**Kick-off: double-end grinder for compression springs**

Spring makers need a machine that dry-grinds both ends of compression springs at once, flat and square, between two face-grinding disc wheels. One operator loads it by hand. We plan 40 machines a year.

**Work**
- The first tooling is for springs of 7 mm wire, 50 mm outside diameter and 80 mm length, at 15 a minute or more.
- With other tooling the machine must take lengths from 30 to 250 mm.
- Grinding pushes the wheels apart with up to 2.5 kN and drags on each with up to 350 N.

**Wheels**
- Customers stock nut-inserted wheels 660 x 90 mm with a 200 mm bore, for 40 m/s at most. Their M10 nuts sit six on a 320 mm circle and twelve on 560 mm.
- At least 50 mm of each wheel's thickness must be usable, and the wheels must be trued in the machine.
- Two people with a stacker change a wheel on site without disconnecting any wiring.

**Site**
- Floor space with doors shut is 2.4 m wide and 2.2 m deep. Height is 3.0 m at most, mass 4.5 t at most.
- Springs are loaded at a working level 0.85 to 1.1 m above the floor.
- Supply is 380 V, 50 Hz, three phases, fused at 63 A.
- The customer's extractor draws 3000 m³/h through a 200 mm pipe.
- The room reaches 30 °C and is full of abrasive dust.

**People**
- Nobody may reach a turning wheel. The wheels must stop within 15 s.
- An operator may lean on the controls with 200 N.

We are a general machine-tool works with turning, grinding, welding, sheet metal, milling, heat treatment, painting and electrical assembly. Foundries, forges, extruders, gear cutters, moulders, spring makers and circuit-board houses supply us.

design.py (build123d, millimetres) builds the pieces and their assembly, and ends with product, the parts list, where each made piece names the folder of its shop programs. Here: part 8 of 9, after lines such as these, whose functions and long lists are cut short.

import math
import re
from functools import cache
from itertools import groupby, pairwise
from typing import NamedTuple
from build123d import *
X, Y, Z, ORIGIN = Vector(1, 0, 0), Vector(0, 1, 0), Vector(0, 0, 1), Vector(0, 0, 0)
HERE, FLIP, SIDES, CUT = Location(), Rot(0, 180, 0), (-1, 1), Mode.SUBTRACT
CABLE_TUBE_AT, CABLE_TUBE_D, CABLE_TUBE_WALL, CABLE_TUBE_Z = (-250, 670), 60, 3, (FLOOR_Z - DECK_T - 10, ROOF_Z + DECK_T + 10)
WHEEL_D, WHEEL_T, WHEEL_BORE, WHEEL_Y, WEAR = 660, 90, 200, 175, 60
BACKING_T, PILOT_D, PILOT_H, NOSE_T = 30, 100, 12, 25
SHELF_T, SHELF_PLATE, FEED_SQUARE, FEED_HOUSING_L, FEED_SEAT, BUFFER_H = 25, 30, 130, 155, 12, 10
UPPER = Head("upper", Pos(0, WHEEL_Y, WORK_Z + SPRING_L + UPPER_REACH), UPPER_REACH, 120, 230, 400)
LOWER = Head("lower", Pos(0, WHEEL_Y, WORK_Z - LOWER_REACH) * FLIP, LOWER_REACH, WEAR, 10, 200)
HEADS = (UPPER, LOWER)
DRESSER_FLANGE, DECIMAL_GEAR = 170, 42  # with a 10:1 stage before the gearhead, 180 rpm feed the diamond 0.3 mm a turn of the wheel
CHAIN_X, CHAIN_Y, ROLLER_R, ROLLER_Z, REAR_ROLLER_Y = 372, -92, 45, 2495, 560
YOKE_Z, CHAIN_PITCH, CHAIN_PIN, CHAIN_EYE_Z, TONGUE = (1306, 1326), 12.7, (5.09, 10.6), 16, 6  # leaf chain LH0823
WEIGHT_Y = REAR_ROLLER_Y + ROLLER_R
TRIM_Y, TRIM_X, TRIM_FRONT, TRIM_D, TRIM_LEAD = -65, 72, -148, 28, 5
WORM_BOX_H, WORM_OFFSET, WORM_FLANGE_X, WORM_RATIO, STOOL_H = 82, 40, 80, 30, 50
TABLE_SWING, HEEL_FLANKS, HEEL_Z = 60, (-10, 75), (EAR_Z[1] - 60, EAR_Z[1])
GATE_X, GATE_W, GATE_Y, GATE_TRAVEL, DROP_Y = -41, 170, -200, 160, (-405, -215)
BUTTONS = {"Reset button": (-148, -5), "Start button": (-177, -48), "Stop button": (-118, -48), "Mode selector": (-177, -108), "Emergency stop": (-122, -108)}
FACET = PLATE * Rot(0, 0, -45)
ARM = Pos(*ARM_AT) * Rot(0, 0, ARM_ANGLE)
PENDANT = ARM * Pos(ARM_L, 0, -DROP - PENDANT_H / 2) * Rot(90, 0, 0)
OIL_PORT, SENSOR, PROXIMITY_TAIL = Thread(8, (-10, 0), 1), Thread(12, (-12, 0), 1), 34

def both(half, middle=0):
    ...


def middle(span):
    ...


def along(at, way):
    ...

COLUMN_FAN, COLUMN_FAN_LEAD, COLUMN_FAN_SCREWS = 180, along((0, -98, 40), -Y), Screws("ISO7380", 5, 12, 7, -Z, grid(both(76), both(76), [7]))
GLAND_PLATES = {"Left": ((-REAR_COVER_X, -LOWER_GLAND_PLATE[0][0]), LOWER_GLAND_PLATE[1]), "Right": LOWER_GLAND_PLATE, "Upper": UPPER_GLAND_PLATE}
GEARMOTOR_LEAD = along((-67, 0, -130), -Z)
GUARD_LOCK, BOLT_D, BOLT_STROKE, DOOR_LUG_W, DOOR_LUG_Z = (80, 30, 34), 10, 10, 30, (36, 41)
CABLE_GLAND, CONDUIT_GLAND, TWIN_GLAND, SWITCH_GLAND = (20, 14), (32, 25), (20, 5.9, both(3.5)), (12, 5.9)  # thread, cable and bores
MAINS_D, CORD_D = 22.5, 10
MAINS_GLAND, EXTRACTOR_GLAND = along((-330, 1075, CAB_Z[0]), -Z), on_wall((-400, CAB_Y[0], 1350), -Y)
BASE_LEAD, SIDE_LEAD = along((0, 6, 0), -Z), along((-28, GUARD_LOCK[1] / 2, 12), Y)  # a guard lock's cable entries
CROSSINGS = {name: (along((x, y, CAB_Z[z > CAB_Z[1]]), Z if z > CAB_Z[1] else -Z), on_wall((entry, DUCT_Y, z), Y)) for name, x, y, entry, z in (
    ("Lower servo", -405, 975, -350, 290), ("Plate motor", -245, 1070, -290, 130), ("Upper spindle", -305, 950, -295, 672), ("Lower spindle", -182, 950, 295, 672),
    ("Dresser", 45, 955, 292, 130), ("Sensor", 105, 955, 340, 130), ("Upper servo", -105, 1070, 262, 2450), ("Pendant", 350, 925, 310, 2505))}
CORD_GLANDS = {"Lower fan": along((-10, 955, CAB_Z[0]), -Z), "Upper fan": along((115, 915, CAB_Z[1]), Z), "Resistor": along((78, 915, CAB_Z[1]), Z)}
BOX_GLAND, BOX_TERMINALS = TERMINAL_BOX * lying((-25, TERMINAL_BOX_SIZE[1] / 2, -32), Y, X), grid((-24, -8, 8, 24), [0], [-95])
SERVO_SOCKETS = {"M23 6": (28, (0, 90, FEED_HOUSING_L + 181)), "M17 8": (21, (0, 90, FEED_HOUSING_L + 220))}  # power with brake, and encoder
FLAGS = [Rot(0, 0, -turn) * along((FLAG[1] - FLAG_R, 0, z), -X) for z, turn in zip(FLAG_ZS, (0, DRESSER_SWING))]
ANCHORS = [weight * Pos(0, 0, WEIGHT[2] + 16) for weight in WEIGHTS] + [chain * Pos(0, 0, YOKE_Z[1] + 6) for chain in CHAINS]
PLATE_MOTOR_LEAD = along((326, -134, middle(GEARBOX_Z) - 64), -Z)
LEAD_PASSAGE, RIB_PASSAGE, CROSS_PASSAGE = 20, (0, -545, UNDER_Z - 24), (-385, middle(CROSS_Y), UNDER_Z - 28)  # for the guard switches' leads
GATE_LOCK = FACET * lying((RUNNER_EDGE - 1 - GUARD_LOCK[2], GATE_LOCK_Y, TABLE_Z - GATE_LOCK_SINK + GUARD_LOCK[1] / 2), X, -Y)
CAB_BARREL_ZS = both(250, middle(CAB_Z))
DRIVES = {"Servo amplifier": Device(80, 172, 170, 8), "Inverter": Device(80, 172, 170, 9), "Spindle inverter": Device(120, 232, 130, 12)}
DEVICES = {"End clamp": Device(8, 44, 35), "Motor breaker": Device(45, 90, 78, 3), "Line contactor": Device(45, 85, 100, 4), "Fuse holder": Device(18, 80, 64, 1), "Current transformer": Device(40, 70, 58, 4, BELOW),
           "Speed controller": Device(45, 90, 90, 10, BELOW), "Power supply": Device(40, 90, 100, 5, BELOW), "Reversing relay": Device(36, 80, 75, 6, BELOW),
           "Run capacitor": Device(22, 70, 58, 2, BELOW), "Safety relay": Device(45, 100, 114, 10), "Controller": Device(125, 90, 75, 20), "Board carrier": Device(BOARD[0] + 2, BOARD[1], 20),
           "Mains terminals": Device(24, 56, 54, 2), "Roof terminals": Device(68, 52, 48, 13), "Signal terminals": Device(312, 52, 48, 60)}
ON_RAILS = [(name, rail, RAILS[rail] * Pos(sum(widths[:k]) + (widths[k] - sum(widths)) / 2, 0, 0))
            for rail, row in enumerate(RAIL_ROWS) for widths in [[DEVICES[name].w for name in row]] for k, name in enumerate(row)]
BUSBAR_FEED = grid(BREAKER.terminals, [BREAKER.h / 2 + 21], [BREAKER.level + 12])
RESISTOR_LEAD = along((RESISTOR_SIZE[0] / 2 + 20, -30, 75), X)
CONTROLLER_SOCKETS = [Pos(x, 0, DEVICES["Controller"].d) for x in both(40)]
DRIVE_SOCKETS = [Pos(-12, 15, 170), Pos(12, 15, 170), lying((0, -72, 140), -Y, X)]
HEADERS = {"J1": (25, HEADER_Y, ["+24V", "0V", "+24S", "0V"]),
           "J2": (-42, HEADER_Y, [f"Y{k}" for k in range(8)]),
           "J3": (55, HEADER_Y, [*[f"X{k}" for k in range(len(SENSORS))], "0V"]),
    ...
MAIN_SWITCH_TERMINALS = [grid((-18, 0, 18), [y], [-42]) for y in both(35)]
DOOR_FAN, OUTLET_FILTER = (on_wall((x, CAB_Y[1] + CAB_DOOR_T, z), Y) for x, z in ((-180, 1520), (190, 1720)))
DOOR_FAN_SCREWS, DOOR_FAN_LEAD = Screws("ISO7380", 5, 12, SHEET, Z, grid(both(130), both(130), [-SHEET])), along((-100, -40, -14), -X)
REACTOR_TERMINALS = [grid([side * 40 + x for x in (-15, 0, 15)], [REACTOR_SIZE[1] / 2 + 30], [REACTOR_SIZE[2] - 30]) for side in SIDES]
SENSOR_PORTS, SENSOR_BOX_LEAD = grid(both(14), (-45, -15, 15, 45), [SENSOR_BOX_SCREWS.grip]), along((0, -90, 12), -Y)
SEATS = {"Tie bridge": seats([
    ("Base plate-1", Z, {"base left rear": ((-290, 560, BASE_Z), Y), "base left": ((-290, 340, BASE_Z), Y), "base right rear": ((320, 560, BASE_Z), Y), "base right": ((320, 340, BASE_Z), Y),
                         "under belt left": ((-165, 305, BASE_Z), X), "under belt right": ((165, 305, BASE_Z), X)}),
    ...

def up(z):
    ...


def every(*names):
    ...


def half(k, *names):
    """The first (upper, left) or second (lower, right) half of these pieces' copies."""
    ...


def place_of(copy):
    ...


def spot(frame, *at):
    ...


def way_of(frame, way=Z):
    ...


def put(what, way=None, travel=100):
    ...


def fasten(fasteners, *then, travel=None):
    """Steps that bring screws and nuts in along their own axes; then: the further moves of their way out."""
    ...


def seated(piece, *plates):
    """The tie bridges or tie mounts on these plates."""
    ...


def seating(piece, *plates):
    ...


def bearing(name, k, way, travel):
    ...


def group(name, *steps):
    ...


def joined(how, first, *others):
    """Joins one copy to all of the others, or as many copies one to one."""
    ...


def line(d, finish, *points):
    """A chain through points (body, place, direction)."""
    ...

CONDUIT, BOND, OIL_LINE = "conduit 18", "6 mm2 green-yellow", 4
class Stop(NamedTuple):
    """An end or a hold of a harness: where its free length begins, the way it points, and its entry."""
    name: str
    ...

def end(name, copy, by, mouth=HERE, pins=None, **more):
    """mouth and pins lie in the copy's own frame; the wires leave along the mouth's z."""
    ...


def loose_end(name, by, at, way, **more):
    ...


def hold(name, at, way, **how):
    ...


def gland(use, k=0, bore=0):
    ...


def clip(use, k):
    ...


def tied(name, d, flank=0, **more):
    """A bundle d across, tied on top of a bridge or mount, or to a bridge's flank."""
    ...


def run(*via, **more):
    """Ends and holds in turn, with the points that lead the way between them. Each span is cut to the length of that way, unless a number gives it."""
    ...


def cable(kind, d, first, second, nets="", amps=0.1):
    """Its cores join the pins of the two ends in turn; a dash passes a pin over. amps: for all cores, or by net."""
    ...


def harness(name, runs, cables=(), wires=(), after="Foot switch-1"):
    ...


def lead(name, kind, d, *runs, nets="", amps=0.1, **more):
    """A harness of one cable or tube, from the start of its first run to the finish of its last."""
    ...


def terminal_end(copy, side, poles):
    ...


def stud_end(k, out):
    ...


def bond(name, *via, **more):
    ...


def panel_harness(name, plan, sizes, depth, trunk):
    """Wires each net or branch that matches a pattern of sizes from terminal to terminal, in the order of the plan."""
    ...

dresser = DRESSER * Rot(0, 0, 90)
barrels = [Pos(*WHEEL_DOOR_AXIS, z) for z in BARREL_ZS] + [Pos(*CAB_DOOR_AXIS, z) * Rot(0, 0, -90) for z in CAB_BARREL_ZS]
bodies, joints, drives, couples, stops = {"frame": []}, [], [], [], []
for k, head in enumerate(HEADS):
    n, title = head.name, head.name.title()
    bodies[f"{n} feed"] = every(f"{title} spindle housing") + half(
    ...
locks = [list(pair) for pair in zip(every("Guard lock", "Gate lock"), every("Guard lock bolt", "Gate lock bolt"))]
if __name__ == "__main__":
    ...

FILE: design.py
    couples += [{"follows": "trim screw", "drive": "guide trim", "ratio": -360 / TRIM_LEAD, "between": every("Trim screw", "Trim nut"), "unit": True},
                {"follows": "trim motor", "drive": "trim screw", "ratio": WORM_RATIO, "between": every("Worm box input", "Worm box output"), "unit": True},
                *[{"follows": f"{n} weight", "drive": "shield", "ratio": -1, "cable": True} for n in ("left", "right")]]
    stops += [{"joint": "guide trim", "at": 0, "between": every("Trim nut", "Ram guide")}, {"joint": "guide trim", "at": WEAR, "between": every("Trim nut", "Trim housing")},
              {"joint": "table lock", "at": 0, "between": every("Lock screw", "Table rest")}, {"joint": "table", "at": TABLE_SWING, "between": every("Pivot boss", "Left side plate")},
              {"joint": "gate", "at": 0, "between": every("Gate", "Lower guide")}, {"joint": "gate", "at": GATE_TRAVEL, "between": every("Gate stop screw", "Table top")}]

    # ------------------------------------------------------------ joins; welds are MAG fillets, stitched on sheet, and stud welds

    joins = [
        *joined("weld", "Base plate", "Corner pad", "Middle pad", "Left side plate", "Right side plate", "Front plate", "Rear plate", "Front gusset", "Side gusset", "Rear gusset", "Lower way rib"),
        *joined("weld", "Front plate", "Chamber floor", "Chamber roof", "Upper way rib", "Lower way rib", "Feed shelf", "Top plate", "Recess filler"),
        *[join for k, side in enumerate(("Left side plate", "Right side plate")) for join in joined(
            "weld", side, "Front plate", "Rear plate", "Top plate", "Chamber floor", "Chamber roof", half(1 - k, "Feed shelf"), half(k, "Front gusset", "Side gusset", "Rear gusset", "Roller spacer", "Recess filler"))],
        *joined("weld", "Cable tube", "Chamber roof", "Chamber floor"), *joined("weld", "Rear plate", "Chamber roof", "Chamber floor"),
        *joined("weld", "Top plate", "Rear plate", "Upper way rib"), *joined("weld", "Chamber roof", "Upper way rib"), *joined("weld", "Chamber floor", "Lower way rib"),
        *joined("weld", "Shield plate", "Bush web", "Shield blade"), *joined("weld", "Bush web", "Bush tube"),
        *joined("weld", "Guide carrier", "Ram lug", "Hood top", "Shoe ledge"), *joined("weld", "Hood wall", "Hood top", "Shoe ledge"),
        *joined("weld", "Chain sleeve", "Sleeve pad"), *joined("weld", "Chain sleeve", "Chain yoke"),
        *joined("weld", "Chain cover", "Chain cover cap"), *joined("weld", "Chain cover", "Roller bracket"),
        *joined("weld", "Table top", "Apron", "Table wall", "Cross wall", "Trough wall", "Trough wing", "Table rib", "Chute cheek", "Plate housing"),
        *joined("weld", "Apron", "Pivot boss", "Ear plate", "Cross wall", "Table rib"), *joined("weld", "Table wall", "Pivot boss", "Ear plate", "Ear gusset", "Cross wall"),
        *joined("weld", "Trough floor", "Trough wall", "Trough wing"), *joined("weld", "Trough wall", "Trough wing"),
        *joined("weld", "Chute floor", "Chute cheek"), *joined("weld", "Plate housing", "Table rib"),
        *joined("weld", "Door roof", "Left door", "Right door"), *joined("weld", "Door lug", "Left door", "Right door"), *joined("weld", "Stub flange", "Guard stub", "Column stub"),
        *joined("weld", "Guard roof", "Roof collar"), *joined("weld", "Canopy top", "Canopy skirt"), *joined("weld", "Motor cover", "Cover handle"),
        *joined("snap", "Cabinet door", "Cabinet lock housing", "Outlet filter"), *joined("snap", "Cabinet shell", "Filter fan"),
        *joined("weld", "Left side plate", half(0, "Barrel hinge pin")), *joined("weld", "Wheel door", "Wheel door hook", half(0, "Barrel hinge socket")),
        *joined("weld", "Cabinet shell", "Cabinet floor", "Cabinet roof", "Panel boss", "Reactor boss", half(1, "Barrel hinge pin"), every("Earth stud")[::2]),
        *joined("weld", "Cabinet door", half(1, "Barrel hinge socket"), ["Earth stud-2"]), *joined("weld", "Left side plate", ["Earth stud-4"]),
        *[[copy, plate, how] for piece, how in (("Tie bridge", "weld"), ("Tie mount", "glue")) for copy, (plate, _) in zip(every(piece), SEATS[piece].values())],
        *joined("weld", "Dust hood", "Dust hood end", "Cleanout end", "Lower rear cover"), *joined("weld", "Lower rear cover", "Dust hood end", "Cleanout end"),
        *joined("weld", "Riser front", "Left riser side", "Right riser side"), *joined("weld", "Riser back", "Left riser side", "Right riser side"),
        *joined("weld", "Outlet pipe", "Left riser side", "Outlet flange"), *joined("weld", "Pendant front", "Pendant stud"),
        *joined("press", "Bush tube", "Shield bush"), *joined("press", "Pivot boss", "Pivot bush"), *joined("press", "Table top", "Guide dowel", "Plate seal"),
        *joined("glue", "Head slide", "Way liner"), *joined("glue", "Head slide", "Side liner"),
        *joined("glue", "Shield wiper", "Wiper felt"), *joined("glue", "Dust hood", "Riser gasket"), *joined("glue", "Cabinet door", "Door seal"),
        *joined("glue", "Deck seal", "Chamber roof", "Lower rear cover"),
        *[join for k, head in enumerate(HEADS) for join in joined("press", f"{head.name.title()} way rib", [f"Way dowel-{4 * k + j}" for j in ((3, 4, 1, 2) if k else (1, 2, 3, 4))])
          + joined("press", f"{head.name.title()} spindle", half(k, "Nose bearing inner", "Tail bearing inner", "Spindle key"))
          + joined("press", f"{head.name.title()} ball screw", half(k, "Feed bearing inner"))],
        *joined("press", "Nose cap", "Nose seal"), *joined("press", "Tail cap", "Tail seal"), *joined("press", "Wiper ring", "Housing wiper"), *joined("press", "Ram guide", "Ram wiper"),
        *joined("press", "Chain roller", "Roller bush"), *joined("press", "Counterweight", "Weight bush"),
        *joined("press", "Roller bracket", "Roller pin"), *joined("press", "Loading plate", "Carrier tube"),
        *joined("press", "Dresser shaft", "Dresser bearing inner", "Dresser flag", "Dresser key"), *joined("press", "Dresser housing", "Dresser bearing outer", "Dresser seal"),
        *joined("press", "Trim screw", "Trim bearing inner", "Trim key"), *joined("press", "Trim top", "Trim bearing outer"),
        *joined("press", "Plate shaft", "Plate bearing inner", "Hub key", "Gearbox key"), *joined("press", "Plate housing", "Plate bearing outer"),
        *joined("press", "Cabinet shell", "Clinch nut"), *joined("press", "Cabinet roof", "Resistor nut"), *joined("press", "Air hose", "Column stub"),
        *joined("press", "Pendant top", half(0, "Pendant corner")), *joined("press", "Pendant bottom", half(1, "Pendant corner")),
        *joined("press", "Pendant side", [f"Pendant corner-{k}" for k in (2, 3, 1, 4)]),
        *joined("clamp", "Feed coupling", "Upper ball screw", "Lower ball screw"), *joined("clamp", "Feed coupling", "Feed servo shaft"), *joined("clamp", "Trim encoder hub", "Trim screw"),
        *joined("clamp", "Shield arm cap", "Upper spindle housing"), *joined("clamp", "Rod cap", every("Shield rod") * 2),
        *joined("clamp", "Shield rod", "Upper bellows"), *joined("clamp", "Shield rod", "Lower bellows"), *joined("clamp", "Comb busbar", "Motor breaker"),
        *joined("snap", "Pendant front", "Touch screen", "Ammeter", *BUTTONS),
        *[[f"DIN rail-{rail + 1}", copy, "snap"] for name in DEVICES for copy, rail in zip(every(name), [rail for device, rail, _ in ON_RAILS if device == name])],
        *joined("snap", "Cross duct", "Cross duct cover"), *joined("snap", "Side duct", "Side duct cover"),
    ]

    # ------------------------------------------------------------ order of assembly; screws are set with thread lock

    def head_steps(k, head):
        n, title, out, right = head.name, head.name.title(), way_of(head.frame), way_of(head.frame, X)

        def own(name, way=None, travel=100):
            return put(half(k, name), way, travel)

        def screwed(*names):
            return fasten(half(k, *names))

        return [
            put(f"{title} way", Y, 600), *fasten(every("Way screw")[12:] if k else every("Way screw")[:12]), own("Way dowel", Y, 60),
            *screwed("Way stop screw"), own("Head buffer", out, 15),
            *[put([plate], [out * (head.shelf + SHELF_PLATE + 3), right * side * 30, Y * 600]) for side, plate in zip(SIDES, half(k, "Keep plate"))],
            group(f"{n} nose cap", own("Nose cap"), own("Nose seal", out, 30)), group(f"{n} tail cap", own("Tail cap"), own("Tail seal", -out, 30)),
            group(f"{n} wiper", own("Wiper ring"), own("Housing wiper", -out, 30)),
            group(f"{n} spindle", put(f"{title} spindle"), put(f"@{n} nose cap", out, 1150), *[bearing("Nose bearing", 2 * k + j, out, 1150) for j in (1, 2)], own("Spindle locknut", out, 1100),
                  put(f"{title} spindle housing", out, 1150), *screwed("Nose cap screw"), bearing("Tail bearing", k + 1, out, 250), own("Spindle spacer", out, 220), put(f"@{n} tail cap", out, 220),
                  *screwed("Tail cap screw"), own("Spindle key", right, 20)),
            group(f"{n} motor", put(half(k, "Spindle motor", "Spindle motor shaft")), own("Motor plate", out, 120),
                  *[step for screw in half(k, "Motor screw") for step in fasten([screw])], own("Motor spacer", out, 120), own("Motor pulley", out),
                  *screwed("Belt jack nut", "Belt jack screw"), own("Box gland", [out * 12, -right * 80]), *([] if k else [put("Motor clip", -X), *fasten("Motor clip screw")])),
            group(f"{n} feed drive", put([f"{title} ball screw-1", f"Ball nut-{k + 1}"]), own("Feed housing", out), *[bearing("Feed bearing", 2 * k + j, out, 160) for j in (1, 2)],
                  own("Feed locknut", out, 130), own("Bearing retainer", out, 130), *fasten(half(k, "Retainer screw"), (X + Y) * 120, travel=54), own("Feed coupling", out, 110),
                  put(half(k, "Feed servo", "Feed servo shaft"), out), *screwed("Servo screw")),
            group(f"{n} head", own("Head slide"), own("Way liner", -Y, 50), own("Side liner", -Y, 50), own("Gib", -Y, 50), *screwed("Gib screw", "Gib nut"), own("Way wiper", -out, 20), *screwed("Way wiper screw"),
                  own("Way oil elbow", Y, 20), own("Head oil distributor", Y, 20), *screwed("Head distributor screw"), *seating("Tie mount", f"Head slide-{k + 1}"),
                  put(f"@{n} spindle", out, 950), *screwed("Spindle housing screw"), put(f"@{n} wiper", -out, 450), own("Spindle pulley", out),
                  put(f"@{n} motor", Y, 400), own("Slot washer", out, 20), *screwed("Motor plate screw"), own("Pulley washer", out, 20), *screwed("Pulley screw"),
                  {"put": half(k, "Belt"), "in_place": "wound"}, put(f"@{n} feed drive", out, 650), *screwed("Nut flange screw"), own("Feed oil elbow", Y, 20)),
            put(f"@{n} head", Y, 720), *fasten(half(k, "Keep plate screw")[:4], -right * 30, travel=110), *fasten(half(k, "Keep plate screw")[4:]),
            *fasten(half(k, "Feed housing screw"), Y * 500), *screwed("Wiper ring screw")]

    def door_steps(k, n):
        return [group(f"{n} door", put(f"{n.title()} door"), put(half(k, "Door roof"), Z), put(half(k, "Door lug"), Y, 40), put(half(k, "Lower pane") + every(f"{n.title()} upper pane"), Y, 40),
                      *fasten(half(k, "Pane screw")), *fasten(half(k, "Pane nut"), travel=14)),
                put(f"@{n} door", Z, 540), *[put(strip, [Y * 5 - X * SIDES[k] * 25, Z * 30, Y * 100 - X * SIDES[k] * 75, Z * 600]) for strip in half(k, "Door nut strip")], *fasten(half(k, "Door leaf screw"))]

    def anchor(k):
        return group(f"anchor {k}", put(f"Chain anchor-{k}"), put(f"Chain end link-{k}", Z, 30), put(f"Chain pin-{k}", -X, 20), put(f"Chain pin clip-{k}", -Y, 20))

    def roller(k):
        return group(f"roller {k}", put(f"Chain roller-{k}"), put(f"Roller bush-{k}", X, 30))

    def chain_steps(k, side):
        return [anchor(k + 3), roller(k + 1),
                group(f"sleeve {k + 1}", put(half(k, "Chain sleeve")), put(half(k, "Sleeve pad"), Y), put(half(k, "Chain yoke"), -Z), put(f"@anchor {k + 3}", Z, 540), *fasten([f"Anchor nut-{k + 3}"])),
                group(f"chain cover {k + 1}", put(half(k, "Chain cover")), put(half(k, "Chain cover cap"), Z), put(half(k, "Roller bracket"), Y),
                      put(f"@roller {k + 1}", Y, 130), put(half(k, "Roller pin"), X * side, 70), put(f"@sleeve {k + 1}", -Z, 160)),
                put(f"@chain cover {k + 1}", -Y, 200), *fasten(half(k, "Roller bracket screw"), -Z * 200, -X * side * 110, -Y * 300)]

    def weight_steps(k, side):
        bushes = half(k, "Weight bush")
        return [anchor(k + 1), roller(k + 3),
                group(f"weight {k + 1}", put(half(k, "Counterweight")), put(bushes[::2], -Z, 30), put(bushes[1::2], Z, 30), *fasten([f"Anchor nut-{k + 1}"]), put(f"@anchor {k + 1}", Z),
                      put(half(k, "Weight rod"), Z, 820)),
                put(f"@weight {k + 1}", [Z * 32, -X * side * 55, Y * 300]), *fasten(half(k, "Weight rod nut")),
                put(half(k, "Rod stay"), [Z * 15, -X * side * 55, Y * 300]), *fasten(half(k, "Stay screw"), -X * side * 120),
                group(f"rear roller {k + 1}", put(half(k, "Roller stud")), put(f"@roller {k + 3}", X * side)),
                put(f"@rear roller {k + 1}", [-X * side * 120, -Z * 20, Y * 250])]

    def guard_side(k, *more):
        hinges = [put([f"Hinge side leaf-{j + 1}", f"Hinge door leaf-{j + 1}"], X * SIDES[k]) for j in (2 * k, 2 * k + 1)]
        return group(f"guard side {k + 1}", put(("Left guard side", "Right guard side")[k]), *hinges, put(half(k, "Side nut strip"), -X * SIDES[k]), *fasten(half(k, "Side leaf screw")), *more)

    diagonal, arm_way, face = way_of(FACET, -Y), way_of(ARM, X), way_of(PENDANT)
    order = [
        put(every("Corner pad", "Middle pad")), put("Base plate", Z), put("Front plate", Z), put("Right side plate", X), put("Lower way rib", Y, 700),
        *seating("Tie bridge", "Base plate-1", "Front plate-1", "Right side plate-1"), put("Chamber floor", Y, 700), put("Chamber roof", Y, 700), put("Upper way rib", Y, 700), put("Left side plate", -X),
        put("Feed shelf", Y, 700), put("Cable tube", Z, 780), put("Roller spacer", Z, 150), put("Top plate", Z),
        *seating("Tie bridge", "Left side plate-1", "Chamber roof-1", "Top plate-1"), put("Earth stud-4", X, 60), put("Rear plate", Y),
        put("Recess filler", -Y), put("Front gusset", Z), put(every("Side gusset", "Rear gusset"), Z), put(half(0, "Barrel hinge pin"), -X), put("Lifting eye", Z, 30), *fasten("Earth screw"),
        *fasten(every("Earth nut")[3:], travel=60), put("Floor distributor", -Z, 60), *fasten("Floor distributor screw"),
        put("Twin gland-2", -Y), put("Switch gland", -Y), *seating("Tie mount", "Left side plate-1"), put(seated("Tie mount", "Chamber roof-1"), [Z * 100, Y * 600]),
        put("Pivot lug", -X), *fasten("Lug screw", Y * 750, travel=110), put("Table rest", -Y), *fasten("Table rest screw", -X * 60, Y * 750),
        put("Sensor box", -X, 100), *fasten("Sensor box screw", travel=100),
        put("Cable gland", -X), put("Pedal gland", X), put("Rod block-3", -X), put("Rod block-4", X), *fasten(half(1, "Rod block screw"), Y * 750, travel=100),
        put("Front hatch gasket", -Y, 40), put("Front hatch", -Y, 40), put("Chamber cover gasket", -X), put("Chamber cover", -X), *fasten("Hatch screw"),
        *seating("Tie mount", "Chamber cover-1"),
        *head_steps(1, LOWER), *head_steps(0, UPPER),
        put("Slot filler", Y, 600), *fasten("Filler screw"),
        group("dresser", put("Dresser shaft"), put("Dresser seal", -Z, 180), bearing("Dresser bearing", 2, -Z, 180),
              *[put(f"Dresser flag-{k + 1}", way_of(dresser * flag), 40) for k, flag in enumerate(FLAGS)], put("Dresser housing", -Z, 180), bearing("Dresser bearing", 1, -Z, 50),
              put("Dresser locknut", -Z, 30), put("Dresser switch", -Y, 30),
              put("Dresser key", Y, 30), put("Dresser arm", Z, 60), put("Dresser washer", Z, 10), *fasten("Dresser arm screw"), put("Dressing diamond", Z, 70), *fasten("Diamond screw")),
        put("@dresser", [Z * 5, -X * 22, Y * 250]), *fasten(every("Dresser housing screw")[::2], -Y * 60, -X * 200), *fasten(every("Dresser housing screw")[1::2], Y * 250),
        put("Twin gland-1", [Z * 15, -X * 200, Y * 400]),
        put(every("Dresser gearmotor", "Dresser gearmotor shaft"), [-Z * 45, -X * 30, Y * 250]), *fasten("Long gearhead screw", Y * 250, travel=300),
        put("Shield arm", -Y, 200), put("Shield arm cap", Y, 600), *fasten("Arm cap screw"), *fasten("Spindle nipple", Y * 600, travel=12),
        *[step for k, head in enumerate(HEADS) for step in (
            group(f"{head.name} wheel", put(half(k, "Grinding wheel")), put(half(k, "Backing plate"), way_of(head.frame)), *fasten(half(k, "Wheel screw"))),
            put(f"@{head.name} wheel", [way_of(head.frame) * -(PILOT_H + 3), -Y * 520]), *fasten(half(k, "Backing plate screw"), -Y * 520, travel=150))],
        *[step for k, side in enumerate(SIDES) for step in weight_steps(k, side)],

        group("plate shaft", put("Plate shaft"), put("Plate seal", -Z, 650), bearing("Plate bearing", 2, -Z, 640)),
        group("gate", put("Gate"), put("Gate runner", -Z), *fasten("Runner screw")),
        group("table", put("Table top"), put("Plate housing", -Z), put("Grease nipple-2", X), put("Trough wall", -Z), put("Trough wing", Y), put("Trough floor", -Z), put("Cross wall", -Z, 150), put("Table rib", -Y),
              put("Chute cheek", -Z), put("Chute floor", -Z, 440), put("Table wall", -X), put("Pivot boss", Y), put("Ear plate", -X), put("Apron", -Y, 700), put("Ear gusset", -X),
              *seating("Tie bridge", "Table top-1", "Table wall-1"),
              put("Pivot bush-1", -Z), put("Pivot bush-2", Z), put("Grease nipple-1", Y), put("Table foot", [Y * 40, -Z * 150]), *fasten("Table foot screw"),
              put("@plate shaft", Z, 660), bearing("Plate bearing", 1, -Z, 340), put("Plate locknut", -Z, 320), put("Gearbox adapter", -Z, 290), *fasten("Adapter screw"),
              put("Gearbox key", X, 20), put(every("Plate gearmotor", "Plate gearmotor output"), -Z, 260), *fasten(half(0, "Gearbox screw"), Y * 200), *fasten(half(1, "Gearbox screw")),
              *seating("Tie mount", "Plate gearmotor-1"), put(locks[4], Z), *fasten("Gate lock screw"), put("Lower guide", Z), *fasten("Guide screw"), put("Guide dowel", Z),
              put("@gate", diagonal, 250) | {"aside": {locks[4][1]: list(way_of(GATE_LOCK) * -BOLT_STROKE)}}, *fasten("Gate stop screw", diagonal * 400, travel=200),
              put("Hub key", X, 20), put("Plate hub", Z), put("Hub washer", Z),
              *fasten("Hub screw"), put("Loading plate", Z), *fasten("Loading plate screw"), put("Carrier tube", Z), put("Workpiece", Z)),
        put("Pivot washer", -X), put(locks[3], Z), *fasten(every("Guard lock screw")[6:], -X * 100, -Y * 200, travel=80), put("@table", -Y, 400) | {"aside": {locks[3][1]: [0, 0, -BOLT_STROKE]}},
        put("Pivot pin", Z, 650), *fasten("Pivot screw", travel=40),
        put("Lock screw", -Z, 145),
        *[put(f"Rod block-{k + 1}", X * side) for k, side in enumerate(SIDES)], *fasten(half(0, "Rod block screw"), Y * 300, Z * 150, Y * 450, travel=77),

        group("encoder", put("Encoder stool"), put(every("Trim encoder", "Trim encoder hub"), Z), *fasten("Encoder screw")),
        group("ram guide", put("Ram guide"), put("Ram wiper", -Z, 20)),
        group("trim drive", put("Trim screw"), bearing("Trim bearing", 1, Z, 230), put("Trim top", Z, 230), bearing("Trim bearing", 2, Z, 200), put("Trim locknut", Z, 200), put("Trim key", X, 20),
              put(every("Worm box", "Worm box output", "Worm box input"), Z, 170), *fasten("Worm box screw", travel=70), put("@encoder", Z), *fasten("Stool screw"),
              put("Trim housing", -Z, 220), *fasten("Trim top screw"), put("Trim nut", -Z), put("Trim ram", -Z), put("@ram guide", -Z, 340), *fasten("Ram guide screw"),
              put(every("Trim gearmotor", "Trim gearmotor shaft"), X), *fasten("Gearhead screw"), put("Trim switch", X, 60)),
        group("guide carrier", put("Guide carrier"), put("Ram lug", -Y), put("Hood wall", -Y), put("Hood top", -Y, 200), put("Shoe ledge", -Y, 200), put("Guide shoe", -Z), *fasten("Shoe screw")),
        group("shield", put("Shield plate"), put("Shield blade", Y), put("Bush web", Y), put("Bush tube", Y), put(every("Shield bush")[::2], -Z), put(every("Shield bush")[1::2], Z),
              put("Bush oil elbow", Y), put("Oil distributor", -Y), *fasten("Distributor screw"), put("Conduit clip", -Y), *fasten("Clip screw"),
              *seating("Tie mount", "Shield plate-1"),
              put("@guide carrier", -Y), put("Carrier gib", -Y), *fasten("Carrier gib screw"), put("Gib oil elbow", -Y, 20),
              put("@trim drive", -Y, 200), *fasten("Trim housing screw"), *fasten("Ram screw", -Y * 300), put("Shield wiper", Y, 200), *fasten("Wiper screw"), put("Wiper felt", Y)),
        put("@shield", [-Y, Z * (UPPER.retreat + 10), -Y * 800]), put("Drive block", [-Y * 28, -Z * 40, -Y * 300]), *fasten("Shield screw", travel=60),
        *[put(half(k, "Upper bellows", "Lower bellows"), X * side) for k, side in enumerate(SIDES)],
        put("Shield rod", Z, 1050), put("Rod cap", -Y, 40), *fasten("Rod cap screw"), *fasten("Rod end screw"),
        *[step for k, side in enumerate(SIDES) for step in chain_steps(k, side)], *fasten("Sleeve screw"),
        group("canopy", put("Canopy skirt"), put("Canopy top", Z)), put("@canopy", -Y, 600), *fasten("Canopy screw"),

        *[group(f"stub {k + 1}", put(half(k, "Stub flange")), put(pipe, -X)) for k, pipe in enumerate(("Guard stub", "Column stub"))],
        *[put(pair, Z) for pair in locks[:2]], *fasten(half(0, "Guard lock screw")), put("Guard post", Z, 30),
        guard_side(0, put("@stub 1", -X), *fasten(half(0, "Stub screw")), *fasten("Stub nut")), put("@guard side 1", Z, 40), guard_side(1), put("@guard side 2", Z, 40),
        *fasten("Guard screw"), put("@stub 2", -X), *fasten(half(1, "Stub screw")), put("Air hose", -X, 200),
        *door_steps(0, "left"), *door_steps(1, "right"),
        put("Latch keeper", -Y), put(every("Latch base", "Latch lever", "Latch loop"), [-X * 4, -Y * 40]), *fasten("Latch screw"), *fasten("Latch nut", Z * 400, travel=205),
        group("guard roof", put("Guard roof"), put("Roof collar", -Z)), put("@guard roof", [Z * 170, -Y * 40, Z * 25, -Y * 550]), put("Guard lid", Z, 45), put("Guard knob", Z, 30),

        group("wheel door", put("Wheel door"), put(half(0, "Barrel hinge socket"), Y), put("Wheel door hook", X), put(every("Wheel door latch housing", "Wheel door handle"), -X, 60)),
        put("@wheel door", [Z * 35, -X * 100]) | {"turn": {"at": spot(barrels[0]), "axis": list(-Z), "angle": 45}},
        put("Wheel door tongue", [X * 80, Y * 650]), *fasten(["Tongue nut-1"], Y * 650, travel=70),
        put(locks[2], [Y * 60, Z * 40, X * 90, Y * 550]), *fasten(every("Guard lock screw")[4:6], X * 90, Y * 600, travel=40),
        put(every("Lubricator", "Lubricator lever"), -X), *fasten("Lubricator screw"),
        group("dust hood", put("Lower rear cover"), put("Dust hood", Y), put(every("Dust hood end", "Cleanout end"), Y, 200), put("Cleanout gasket", X), put("Cleanout cover", X),
              *fasten("Cleanout screw"), put("Deck seal-2", -Y)),
        group("motor cover", put("Motor cover"), put("Cover handle", Y)), put("Deck seal-1", Y), *[put(f"{name} gland plate", Y) for name in GLAND_PLATES],
        put("@dust hood", Y), put("@motor cover", Y), put("Upper rear cover", Y), *fasten("Rear cover screw"), put("Top hatch", Z), *fasten("Top hatch screw"),
        group("riser", put("Riser front"), put(every("Left riser side", "Right riser side"), Y), put("Riser back", Y, 300), put("Outlet pipe", -X), put("Outlet flange", -X)),
        put("Riser gasket", Z), put("@riser", [Z * 3, Y * 300]), *fasten("Riser screw"), put("Column fan", Y), *fasten("Column fan screw"),

        group("panel", put("Mounting panel"), put("DIN rail", Y), *fasten("Rail screw"), put("Side duct", Y), put("Cross duct", Y), *fasten("Duct screw"),
              *[put(copy, Y) for copy in every(*DEVICES)], put("Comb busbar", Z, 20),
              put("Interface board", Y), *fasten("Board screw"), put(every(*DRIVES), Y), *fasten("Amplifier screw"),
              put("Earth bar", Y), *fasten("Earth bar screw"), *fasten("Earth terminal screw")),
        group("cabinet door", put("Cabinet door"), put(half(1, "Barrel hinge socket"), X), put("Earth stud-2", -Y), *fasten(every("Earth nut")[1:2], travel=20), put("Door seal", -Y),
              put("Door fan", Y), *fasten("Door fan screw"), *seating("Tie mount", "Cabinet door-1"),
              *[put(half(k, "Cabinet lock housing", "Cabinet lock insert"), Y, 50) for k in (0, 1)]),
        group("cabinet", put("Cabinet shell"), put("Clinch nut", X), put("Panel boss", Y, 300), put("Reactor boss", -X), put("Earth stud-1", -X), put("Earth stud-3", X),
              *fasten(every("Earth nut")[::2], travel=60), put("Cabinet floor", -Z), put("Cabinet roof", Z), put("Resistor nut", -Z), put("Brake resistor", Z), *fasten("Resistor screw"),
              put(half(1, "Barrel hinge pin"), Y), *[put(half(k, "Cabinet strap"), X * side) for k, side in enumerate(SIDES)], *fasten("Cabinet screw"), *fasten("Cabinet nut", travel=60),
              put("@panel", Y, 300), *fasten("Mounting panel screw"), *seating("Tie mount", "Mounting panel-1", "Cabinet roof-1", "Cabinet floor-1", "Cabinet shell-1"),
              *[put(gland, way_of(place_of(gland)), 40) for name in (*CROSSINGS, *CORD_GLANDS, "Shield", "Mains", "Extractor") for gland in every(f"{name} gland")[:1]],
              *[put(nut, [way_of(frame) * 12, -X * frame.position.X / 6, way_of(frame) * 20]) for nut in every("Gland nut", "Small gland nut")[:-1] for frame in [place_of(nut)]],
              put(every("Small gland nut")[-1], [Y * 200, X * 60]), put(every("Main switch", "Main switch handle"), -X), put("Filter fan", -X), *fasten("Device screw"),
              put("Line reactor", [-X * 40, Y * 250]), *fasten("Reactor screw", Y * 250, travel=130)),
        put("@cabinet", Y), *fasten("Strap screw"), put([every(f"{name} gland")[1] for name in CROSSINGS], Y), put("Wall clip", X), *fasten("Wall clip screw"),

        put(every("Arm wall joint", "Arm swivel"), X), *fasten("Wall joint screw"), put("Arm tube", arm_way), put("Arm elbow", arm_way), put("Drop tube", -Z),
        put(every("Pendant coupling", "Pendant swivel"), -Z), *fasten(every("Tube screw", "Drop tube screw")),
        *[group(f"pendant end {k + 1}", put(half(k, "Pendant side")), put(half(k, "Pendant handle"), arm_way * side), *fasten(half(k, "Handle screw")),
                put(f"Pendant corner-{2 - k}", Z), put(f"Pendant corner-{3 + k}", -Z)) for k, side in enumerate(SIDES)],
        group("pendant top", put("Pendant top"), *seating("Tie mount", "Pendant top-1")),
        group("pendant frame", put("@pendant end 1"), put("@pendant top", arm_way), put("Pendant bottom", arm_way), put("@pendant end 2", arm_way)),
        put("@pendant frame", -Z), *fasten("Swivel screw", face * 200, travel=150),
        group("pendant front", put("Pendant front"), put("Pendant stud", -face, 20)), put("@pendant front", face),
        *[step for k, side in enumerate(SIDES) for step in fasten(every("Pendant nut")[k::2], -Z * side * 60, -face * 200, travel=20)],
        *[step for k, side in enumerate(SIDES) for step in fasten(half(k, "Side rail nut"), -arm_way * side * 60, -face * 200, travel=20)],
        put(every("Touch screen", "Ammeter", *BUTTONS), face), put(every("Foot switch", "Pedal"), Z),

        # The machine is wired here, and then shut.
        put("Work lamp", -Y), *fasten("Lamp screw"), put("Pendant back", -face), *fasten("Pendant screw"),
        *[step for k, (lift, *to_opening) in enumerate(((30, -Y * 140, Z * 450), (22, -Z * 150, X * 10)))
          for step in (put(half(k, "Terminal box lid"), [X * SIDES[k] * lift, *to_opening]), *fasten(half(k, "Lid screw"), *to_opening, travel=lift + 5))],
        put("Front cover gasket", -Y, 40), put(half(0, "Side cover gasket") + every("Low hatch gasket", "Small hatch gasket"), -X),
        put(half(1, "Side cover gasket") + every("Side hatch gasket"), X),
        put("Front cover", -Y, 40), put(half(0, "Side cover") + every("Low hatch", "Small hatch"), -X), put(half(1, "Side cover") + every("Side hatch"), X), *fasten("Cover screw"),
        put("Nameplate", -Y), *fasten("Nameplate screw"),
        put("Side duct cover", Y), put("Cross duct cover", Y), put("@cabinet door", [Z * 35, Y * 100]),
        *[step for k, z in enumerate(CAB_BARREL_ZS) for to_opening in [(X * 60, -Y * 30, Z * (OUTLET_FILTER.position.Z - z), X * 500, Y * 200)]
          for step in (put(half(k, "Cabinet door tongue"), [-Y * 23, *to_opening]), *fasten([f"Tongue nut-{k + 2}"], *to_opening, travel=16))],
        put("Outlet filter", Y),
    ]

    # ------------------------------------------------------------ chains and wiring

    top, link_end = ROLLER_Z + ROLLER_R, CHAIN_EYE_Z + CHAIN_PITCH + 6.5
    chains = [line(10, "blackened steel", ("shield", (x, CHAIN_Y, ANCHORS[2].position.Z + link_end), Z), ("frame", (x, CHAIN_Y, ROLLER_Z), Z), ("frame", (x, CHAIN_Y + ROLLER_R, top), Y),
                   ("frame", (x, REAR_ROLLER_Y, top), Y), ("frame", (x, WEIGHT_Y, ROLLER_Z), -Z), (f"{n} weight", (x, WEIGHT_Y, ANCHORS[0].position.Z + link_end), -Z))
              for n, x in zip(("left", "right"), both(CHAIN_X))]

    # 380 V three-phase, 55 A: 5 x 16 through the mains gland to main switch, neutral terminal and earth bar; 16 mm2 on through the line reactor to the comb busbar of the three breakers.
    #   Breakers 1 and 2, set to 32 A: a contactor and a spindle inverter each, 22 A, with 4 x 6 to its motor; it brakes its wheel (49 kJ) in 10 s on the roof's resistor.
    #   The controller's LINE_ON holds both contactors in through the resistor's thermal switches, and stays off after a trip until it is reset. The transformer reads the upper one's L2.
    #   Breaker 3, set to 13 A: both servo amplifiers (3.5 A each; 6 x 1.5 with the brake, and an encoder cable), the plate motor's inverter (3.7 A; 4 x 2.5), and fuses 2 and 3.
    # 220 V: fuse 2 for the power supply; fuse 3 for the dresser (speed controller; 7 x 0.75) and the trim motor (reversing relay; 4 x 0.75), 0.8 A each, and the four fans, 1 A.
    # 24 V, 4 A, fuse 1: controller, screen, safety relays and interface board. Every safety circuit has two channels, A and B.
    #   Relay 1: emergency stop and the locks of wheel door and table. It feeds LIVE to the other two.
    #   Relay 2: the locks of both loading doors and, looped through the left one, of the gate. It gives +24S and SAFE_B, without which wheels and feeds stop, the feeds' brakes close, trim and dresser are dead,
    #   and the plate is held to a safe creep; and it gives PLATE, without which the plate has no torque.
    #   Relay 3: the pedal. It gives PLATE while it is held, to jog the plate with doors or gate open.
    #   The locks shut by their springs. The controller's UNLOCK reaches them only through the standstill contacts of both spindle inverters.
    #   A second contact of the controller passes it on to wheel door and table for service only, so that relay 1 stays in while the plate is loaded.
    #   The board's relays start the spindles and choose their speed, and switch brakes, lamp and extractor; its inputs take two dresser switches, the trim switch and relay 3.
    # Nets stand in the order of a device's terminals, those below and then those above. A dash is a spare terminal, and a colon marks a branch with a wire of its own.
    # Terminals of one net on one side of a device are bridged there; two wires in a terminal share a twin ferrule; earth terminals meet in their rail.
    signals = {"pendant": "+24V 0V START STOP AUTO RESET STOP_A STOP_A2 STOP_B STOP_B2 METER_1 METER_2",
               "encoder": "+24V 0V TRIM_A TRIM_B", "trim switch": "+24F:trim TRIM_ZERO 0V:trim", "lamp": "LAMP 0V:lamp", "trim motor": "TRIM_U TRIM_Z N PE:trim",
               "sensors": "+24F 0V:box DRESSER_PARKED DRESSER_OUT UNLOCK_3 UNLOCK_4 STOP_A2 STOP_A4 STOP_B2 STOP_B4 DOOR_A DOOR_A3 DOOR_B DOOR_B3 JOG_A JOG_A2 JOG_B JOG_B2",
               "dresser": "TACHO_1 TACHO_2 DRESSER_U DRESSER_Z DRESSER_N PE:dresser", "fan": "MOTORS_L N PE:fan", "lower fan": "MOTORS_L N PE:fan", "extractor": "EXTRACTOR_1 EXTRACTOR_2"}
    on_roof = {"door fan": "MOTORS_L N PE:supply", "upper fan": "MOTORS_L N PE:supply", "resistor": "PE:supply UPPER_R1 UPPER_R2 LOWER_R1 LOWER_R2 LINE_ON LINE_OK"}
    plan = {"Motor breaker-1": ["LOWER_F1 LOWER_F2 LOWER_F3"], "Motor breaker-2": ["UPPER_F1 UPPER_F2 UPPER_F3"],
            "Line contactor-1": ["LOWER_L1 LOWER_L2 LOWER_L3 0V:coils", "LOWER_F1 LOWER_F2 LOWER_F3 LINE_OK"],
            "Line contactor-2": ["UPPER_L1 METERED_L2 UPPER_L3 0V:coils", "UPPER_F1 UPPER_F2 UPPER_F3 LINE_OK"], "Current transformer-1": ["METER_1 METER_2 UPPER_L2 METERED_L2"],
            "Controller-1": ["X0 X1 X2 X3 0V:inputs TRIM_A TRIM_B START STOP AUTO STOP_OK GUARD_OK UNLOCK_3 UNLOCK_4",
                             "Y0 Y1 Y2 Y3 Y4 Y5 Y6 Y7 +24V 0V +24S TRIM_UP TRIM_DOWN DRESS_OUT DRESS_BACK +24F:locks UNLOCK LINE_ON LINE_OK 0V:coils"],
            "Safety relay-3": ["JOG_A JOG_A2 JOG_B JOG_B2 PEDAL", "+24V 0V LIVE_A PLATE_A LIVE_B PLATE_B"],
            "Safety relay-1": ["STOP_A STOP_A4 STOP_B STOP_B4 STOP_OK RESET", "+24V 0V +24V LIVE_A +24V LIVE_B"],
            "Safety relay-2": ["DOOR_A DOOR_A3 DOOR_B DOOR_B3 GUARD_OK RESET", "+24V 0V LIVE_A PLATE_A LIVE_B PLATE_B LIVE_A +24S LIVE_B SAFE_B"],
            "Fuse holder-1": ["+24V", "+24P"], "Fuse holder-2": ["SUPPLY_L", "DRIVES_L1"], "Fuse holder-3": ["MOTORS_L", "DRIVES_L2"], "Motor breaker-3": ["DRIVES_L1 DRIVES_L2 DRIVES_L3"],
            "Run capacitor-2": ["TRIM_U TRIM_Z"], "Reversing relay-1": ["TRIM_U TRIM_Z MOTORS_L TRIM_UP TRIM_DOWN 0V"], "Run capacitor-1": ["DRESSER_U DRESSER_Z"],
            "Speed controller-1": ["DRESS_OUT DRESS_BACK 0V TACHO_1 TACHO_2 DRESSER_U DRESSER_Z DRESSER_N N MOTORS_L"], "Power supply-1": ["+24P 0V PE:supply N SUPPLY_L"],
            "Roof terminals-1": [" ".join(on_roof.values())],
            **{f"Spindle inverter-{k}": [f"{n}_R1 {n}_R2", f"{n}_L1 {n}_L2 {n}_L3 PE:{n} +24S SAFE_B {n}_RUN {n}_GRIND {n}_DRESS 0V:inverters {contact}"]
               for k, n, contact in ((2, "LOWER", "UNLOCK UNLOCK_2"), (1, "UPPER", "UNLOCK_2 UNLOCK_3"))},
            "Servo amplifier-1": ["", "DRIVES_L1 DRIVES_L2 DRIVES_L3 PE:upper +24S SAFE_B UPPER_BRAKE 0V:upper"],
            "Inverter-1": ["", "DRIVES_L1 DRIVES_L2 DRIVES_L3 PE:plate +24S SAFE_B PLATE_A PLATE_B 0V:inverters"],
            "Servo amplifier-2": ["", "DRIVES_L1 DRIVES_L2 DRIVES_L3 PE:lower +24S SAFE_B LOWER_BRAKE 0V:lower"],
            "Signal terminals-1": ["", " ".join(signals.values())], "Mains terminals-1": ["", "N"], "Earth bar-1": ["", "- PE:LOWER PE:UPPER PE:supply PE:plate PE:upper PE:lower"]}
    branches = {"J1": {4: "-"}, "J3": {5: "0V:inputs"}, "J4": {7: "0V:inverters"}, "J5": {2: "0V:upper", 4: "0V:lower", 6: "0V:lamp"},
                "J6": {3: "0V:box", 4: "+24F:locks", 6: "-", 7: "+24F:trim", 9: "0V:trim", 10: "-", 12: "-"}}
    plan = {ref: [""] * (y > 0) + [" ".join(branches.get(ref, {}).get(pin, net) for pin, net in enumerate(nets, 1))] for ref, (_, y, nets) in HEADERS.items()} | plan
    power = {"(UPPER|LOWER|METERED)_[FL].": ("10 mm2 black", 22), ".*_R[12]": ("1.5 mm2 black", 3.2), "DRIVES_L.": ("2.5 mm2 black", 12), "N": ("1.5 mm2 blue", 2.5),
             "PE:(UPPER|LOWER)": ("10 mm2 green-yellow", 0), "PE": ("2.5 mm2 green-yellow", 0), ".*_[LUZN]": ("0.75 mm2 red", 1.6)}
    control = dict.fromkeys([*power, "-"]) | {r"\+24.|0V|LIVE_.": ("0.75 mm2 blue", 4), ".*": ("0.5 mm2 blue", 1)}
    harnesses = [panel_harness("Panel power", plan, power, 17, 1), panel_harness("Panel control", plan, control, 42, -1)]

    def field(name):
        """The outer side of the terminals of one cable."""
        row, cables, side = ("Roof terminals-1", on_roof, 1) if name in on_roof else ("Signal terminals-1", signals, -1)
        first = sum(len(nets.split()) for nets in list(cables.values())[:list(cables).index(name)])
        return terminal_end(row, side, range(first, first + len(cables[name].split())))

    def crossing(name):
        return gland(f"{name} gland"), gland(f"{name} gland", 1)

    # Mains, earth bonds, fans, brake resistor and fieldbus in the cabinet
    phases = {"L1": "brown", "L2": "black", "L3": "grey"}
    site, stripped = loose_end("site", "open", (-20, 1450, 12), -(X + 2 * Y).normalized()), loose_end("stripped", "strip", spot(MAINS_GLAND, 0, 0, -60), Z)
    switch_in, switch_out = (end("main switch", "Main switch-1", "ferrule", along(ORIGIN, Y * side), pins) for side, pins in zip(SIDES, MAIN_SWITCH_TERMINALS))
    neutral, earth, busbar = terminal_end("Mains terminals-1", -1, [0]), terminal_end("Earth bar-1", 1, [9]), end("busbar", "Comb busbar-1", "ferrule", HERE, BUSBAR_FEED)
    fan, extractor = end("fan", "Filter fan-1", "spring", along((20, -45, -50), -Z)), loose_end("extractor", "open", (110, 1450, 6), site.way, fitted_in_place=True)
    reactor_in, reactor_out = (end("reactor", "Line reactor-1", "ferrule", along(ORIGIN, Y), pins) for pins in REACTOR_TERMINALS)
    floor_left, floor_middle = tied("floor left", 15), tied("floor middle", 15)
    harnesses += [
        harness("Mains cable", [run(site, (-100, 1300, 20), (-235, 1115, 220), (-305, 1080, 700), gland("Mains gland"), stripped),
                                run(stripped, (-330, 1075, 1350), (-398, 1050, 1430), switch_in, dressed=True),
                                run(stripped, (-330, 1075, 1245), (-280, 1102, 1245), (-215, 1102, 1164), tied("neutral", 8.3), (-125, 1102, 1164), (-60, 1050, 1235), (-43, 914, 1235), neutral,
                                    dressed=True, cover="blue sleeve"),
                                run(stripped, (-330, 1075, 1300), (-335, 1085, 1420), (-335, 1035, 1420), (-335, 1035, 1275), (-335, 912, 1272), (-279, 900, 1272), earth, dressed=True)],
                [cable("5x16 rubber cable", MAINS_D, site, stripped, "L1 L2 L3 N PE", [55, 55, 55, 2.5, 0])],
                [[net, f"stripped.{k}", f"main switch.{k}", f"16 mm2 {colour}", 55] for k, (net, colour) in enumerate(phases.items(), 1)]
                + [["N", "stripped.4", f"{neutral.name}.1", "16 mm2 blue", 2.5], ["PE", "stripped.5", f"{earth.name}.10", "16 mm2 green-yellow"]]),
        harness("Reactor feed", [run(switch_out, (-398, 1050, 1820), (-340, 1020, 1897), tied("cabinet roof", 15.2), (-70, 1020, 1897), (20, 1065, 1897), tied("reactor feed", 15.2),
                                     (280, 1065, 1897), (363, 1078, 1830), reactor_in, dressed=True, cover="ties")],
                wires=[[f"SWITCHED_{net}", f"main switch.{k}", f"reactor.{k}", "16 mm2 black", 55] for k, net in enumerate(phases, 1)]),
        harness("Busbar feed", [run(reactor_out, (363, 1005, 1810), (285, 1025, 1873), (busbar.at.X, 1025, 1873), busbar, dressed=True, cover="ties")],
                wires=[[f"CHOKED_{net}", f"reactor.{k}", f"busbar.{k}", "16 mm2 black", 55] for k, net in enumerate(phases, 1)]),
        bond("Rail bond", terminal_end("Earth bar-1", -1, [0]), (-117, 900, 1190), (-55, 914, 1190), terminal_end("Mains terminals-1", -1, [1]), dressed=True),
        bond("Cabinet bond", terminal_end("Earth bar-1", -1, [7]), (-243, 900, 1168), (-432, 915, 1168), stud_end(3, -Z), dressed=True),
        bond("Door bond", stud_end(1, -Z), (424, 1068, 1205), (372, 1075, 1175), (335, 1115, 1210), stud_end(2, -Z)),
        lead("Door fan lead", "3x0.75 chain cable", 5.7, run(field("door fan"), (158, 925, 1865), (195, 990, 1850), (225, 1070, 1855), (255, 1106, 1895), tied("door feed", 5.7), (405, 1108, 1888),
                                                            tied("door loop", 5.7), (410, 1108, 1775), (325, 1112, 1735), (330, 1116, 1690), (378, 1124, 1645), (380, 1128, 1560), tied("door", 5.7),
                                                            (280, 1132, 1448), tied("door middle", 5.7), 222, (25, 1122, 1478), end("fan", "Door fan-1", "spring", DOOR_FAN_LEAD)), nets=on_roof["door fan"], amps=0.4),
        harness("Fan and extractor leads", [
            *[run(field(name), *points, (20, 1005, 1172), floor_middle) for name, points in (("fan", [(18, 940, 1215)]), ("extractor", [(0, 925, 1225), (18, 955, 1190)]))], run(floor_middle, floor_left), run(floor_left, fan),
            run(floor_left, (-330, 1005, 1185), (-378, 950, 1280), (-395, 925, 1340), gland("Extractor gland"),
                (-412, 805, 1350), (-448, 745, 1345), (-451, 670, 1344), (-453, 555, 1346), tied("spare loop", CORD_D), (-453, 555, 1255), (-451, 675, 1243), (-448, 750, 1243),
                (-385, 830, 1240), tied("cabinet back", CORD_D), (-325, 890, 1118), (-310, 965, 1080), (-295, 1020, 900), (-120, 1050, 200), (-15, 1210, 10), extractor)],
            [cable("3x0.75 cable", 5.7, field("fan"), fan, signals["fan"], 0.1), cable("2x1.5 rubber cable", CORD_D, field("extractor"), extractor, signals["extractor"], 0.3)])]
    for k, (name, points) in enumerate({"lower fan": [(-20, 995, 900), (-160, 935, 710), (-220, 835, 620)], "upper fan": [(135, 912, 1990), (285, 812, 2025)]}.items()):
        harnesses.append(lead(f"{name.capitalize()} lead", "3x1.5 rubber cable", CORD_D, run(
            field(name), gland(f"{name.capitalize()} gland"), *points, end("fan", f"Column fan-{k + 1}", "M12 power", COLUMN_FAN_LEAD, fitted_in_place=True)), nets=(signals | on_roof)[name], amps=0.25))
    harnesses.append(lead("Resistor lead", "7x1 silicone cable", CORD_D, run(field("resistor"), gland("Resistor gland"), (55, 915, 1975), end("resistor", "Brake resistor-1", "lead", RESISTOR_LEAD)),
                          nets=on_roof["resistor"], amps=3.2))
    bus = [end(copy, copy, "RJ45", socket) for copy, socket in (
        ("Controller-1", CONTROLLER_SOCKETS[1]), *[(drive, socket) for drive in ("Servo amplifier-1", "Inverter-1", "Servo amplifier-2") for socket in DRIVE_SOCKETS[:2]])]
    for k, points in enumerate(([(-10, 1060, 1490), (-90, 1122, 1650), (-135, 1122, 1730)], [(-202, 1118, 1752)], [(-287, 1118, 1752)])):
        harnesses.append(lead(f"Fieldbus {k + 1}", "Cat6 patch cable", 6, run(bus[2 * k], *points, bus[2 * k + 1])))

    # Spindle motors: the upper one's conduit climbs through the cable tube; each hangs in a loop for its head's travel.
    conduit_d, (tube_x, tube_y) = CONDUIT_GLAND[1], CABLE_TUBE_AT

    def through_tube(x, y):
        return [(tube_x + x, tube_y + y, z) for z in (CABLE_TUBE_Z[0], middle(CABLE_TUBE_Z), CABLE_TUBE_Z[1])]

    ways = {"Upper": ([(-295, 958, 950), (-297, 890, 715)],
                      [(-272, 684, 702), *through_tube(10, 0), (-275, 600, 1635), tied("roof rear", conduit_d), tied("roof front", conduit_d), (-295, 115, 1615),
                       tied("riser low", conduit_d), tied("riser high", conduit_d), (-295, 87, 2150), (-339, 126, 2197), tied("upper loop", conduit_d),
                       (-387, 170, 1900), (-314, 285, 1760), (-240, 400, 1900), clip("Motor clip", 0), (-240, 475, 2305), clip("Motor clip", 1), (-236, 550, 2100)]),
            "Lower": ([(-130, 955, 950), (70, 945, 800), (245, 875, 700)], [(318, 680, 645), (365, 685, 585), tied("lower loop", conduit_d), (388, 696, 450), (300, 623, 335), (212, 550, 440)])}
    for k, (title, (outside, inside)) in enumerate(ways.items()):
        (leaves, enters), box = crossing(f"{title} spindle"), gland("Box gland", k)
        motor_end = end("motor", f"Spindle motor-{k + 1}", "ferrule", BOX_GLAND, [spot(BOX_GLAND, *p) for p in BOX_TERMINALS])
        harnesses.append(lead(f"{title} spindle cable", "4x6 screened chain cable", 13.9, run(terminal_end(f"Spindle inverter-{k + 1}", -1, range(4, 8)), leaves),
                              run(leaves, *outside, enters, *inside, box, cover=CONDUIT), run(box, motor_end), nets=" ".join([*[f"{title.upper()}_{phase}" for phase in "UVW"], "PE"]), amps=22))

    # Servos: the lower one's conduit also takes the column's earth bond.
    ways = {"UPPER": ([(-146, 978, 1605), (-127, 1022, 1572), (-105, 1070, 1620)], [(-158, 1033, 1615), (-130, 1052, 1592)], hold("cabinet", (-105, 1070, 1700), Z),
                      [(-90, 1070, 2020), (50, 1060, 2110), (235, 1010, 2230), (262, 900, 2430)]),
            "LOWER": ([(-345, 972, 1592), (-392, 978, 1530)], [(-355, 1010, 1585), (-395, 990, 1530)], hold("cabinet", (-402, 978, 1420), Z), [(-412, 975, 800), (-425, 945, 430)])}
    for k, (n, (power_way, encoder_way, meeting, outside)) in enumerate(ways.items()):
        (leaves, enters), amplifier = crossing(f"{n.title()} servo"), f"Servo amplifier-{k + 1}"
        outputs, feedback = terminal_end(amplifier, -1, range(6)), end("feedback", amplifier, "RJ45", DRIVE_SOCKETS[2], fitted_in_place=True)
        plugs = [end(by, f"Feed servo-{k + 1}", by, along(mouth, Y), fitted_in_place=True) for by, (_, mouth) in SERVO_SOCKETS.items()]
        runs = [run(outputs, *power_way, meeting), run(feedback, *encoder_way, meeting), run(meeting, leaves), run(leaves, *outside, enters, cover=CONDUIT), *[run(enters, plug) for plug in plugs]]
        bar, stud = terminal_end("Earth bar-1", -1, [8]), stud_end(4, Z)
        earthing = [run(bar, (-272, 903, 1190), (-335, 912, 1195), (-388, 958, 1225), leaves), run(enters, (-365, 700, 275), (-405, 692, 220), stud)]
        harnesses.append(harness(f"{n.title()} servo cables", runs + earthing * k,
                                 [cable("6x1.5 screened servo cable", 10, outputs, plugs[0], f"{n}_FEED_U {n}_FEED_V PE {n}_BRAKE 0V {n}_FEED_W", [3.5, 3.5, 0, 0.8, 0.8, 3.5]),
                                  cable("4x0.25 screened twisted pair cable", 5.5, feedback, plugs[1], f"{n}_DATA_P {n}_DATA_M {n}_5V {n}_GROUND", 0.2)],
                                 [["PE", f"{bar.name}.9", f"{stud.name}.1", BOND]] * k))

    # Plate motor, dresser, and the sensor box with its seven leads
    leaves, enters = crossing("Plate motor")
    harnesses.append(lead("Plate motor cable", "4x2.5 screened rubber cable", CABLE_GLAND[1], run(
        terminal_end("Inverter-1", -1, range(2, 6)), (-242, 1010, 1570), (-245, 1066, 1470), leaves, (-255, 1055, 700), (-278, 950, 230), enters, tied("base left rear", CABLE_GLAND[1]), tied("base left", CABLE_GLAND[1]), (-305, 215, 120),
        gland("Cable gland"), (-530, 150, 185), (-514, 0, 210), (-458, -130, 243), (-368, -260, 312), (-267, -370, 426), (-180, -425, 492), (-80, -441, 492), tied("gearbox", CABLE_GLAND[1]),
        (55, -441, 432), (127, -447, 350),
        (167, -432, 239), (225, -425, 135), (295, -405, 200), end("motor", "Plate gearmotor-1", "lead", PLATE_MOTOR_LEAD)), nets="PLATE_U PLATE_V PLATE_W PE", amps=3.7))
    leaves, enters = crossing("Dresser")
    harnesses.append(lead("Dresser cable", "7x0.75 cable", 8.1, run(field("dresser"), leaves), run(leaves, (110, 1000, 900), (280, 1000, 640), (298, 930, 230), enters, cover=CONDUIT),
                          run(enters, tied("base right rear", 8.1), tied("base right", 8.1), (365, 255, 130), tied("dresser riser", 8.1), tied("dresser top", 8.1), (375, 330, 585), (335, 490, 560),
                              end("motor", "Dresser gearmotor-1", "lead", up(-DECIMAL_GEAR) * GEARMOTOR_LEAD)), nets=signals["dresser"], amps=0.8))
    leaves, enters = crossing("Sensor")
    harnesses.append(lead("Sensor cable", "18x0.5 screened cable", 11.2, run(field("sensors"), leaves), run(leaves, (170, 1000, 920), (335, 1000, 660), (346, 930, 230), enters, cover=CONDUIT),
                          run(enters, tied("base right rear", 11.2, -1), tied("base right", 11.2, -1), (350, 190, 90), (400, 128, 240), end("box", "Sensor box-1", "lead", SENSOR_BOX_LEAD)),
                          nets=signals["sensors"]))
    _, lead_d, bores = TWIN_GLAND
    ports = [end(f"port {k + 1}", "Sensor box-1", "M12 4" if k in (1, 3, 7) else "M12 8", Pos(at), fitted_in_place=True, keyed="numbered sleeve") for k, at in enumerate(SENSOR_PORTS)]
    flags = [end(copy, copy, "lead", up(PROXIMITY_TAIL)) for copy in every("Dresser switch")]
    doors = [end(copy, copy, "lead", entry) for copy, entry in zip(every("Guard lock"), (BASE_LEAD, BASE_LEAD, SIDE_LEAD, SIDE_LEAD))]

    def lock_nets(chain, before, after):
        """Supply, solenoid, and a contact in each channel of a safety chain."""
        solenoid = {"DOOR": "UNLOCK_3", "STOP": "UNLOCK_4"}[chain]
        return f"+24F 0V {solenoid} " + " ".join(f"{chain}_{channel}{link}" for channel in "AB" for link in (before, after))

    def switch_lead(name, nets, flank, *via, **more):
        """Leads that share a way lie side by side, each tied to its own flank of the bridges that are named."""
        via = [tied(v, lead_d, flank) if isinstance(v, str) else v if isinstance(v, Stop) else Vector(v) + (X + Y) * flank * 3 for v in via]
        return lead(f"{name} switch lead", "7x0.25 PUR cable" if "UNLOCK" in nets else "4x0.5 PUR cable", lead_d, run(*via), nets=nets, **more)

    under_table = ["table middle", (-55, -365, 926), (-130, -255, 926), "table left", (-365, -175, 924), CROSS_PASSAGE, (-405, -80, 900),
                   "table loop", (-410, -70, 700), (-350, -75, 635), (-305, -65, 700)]
    under_belt = ["leads high", "leads low", (-228, 110, 130), (-232, 268, 62), "under belt left", "under belt right", (255, 272, 75), (298, 130, 220), (302, 118, 370)]
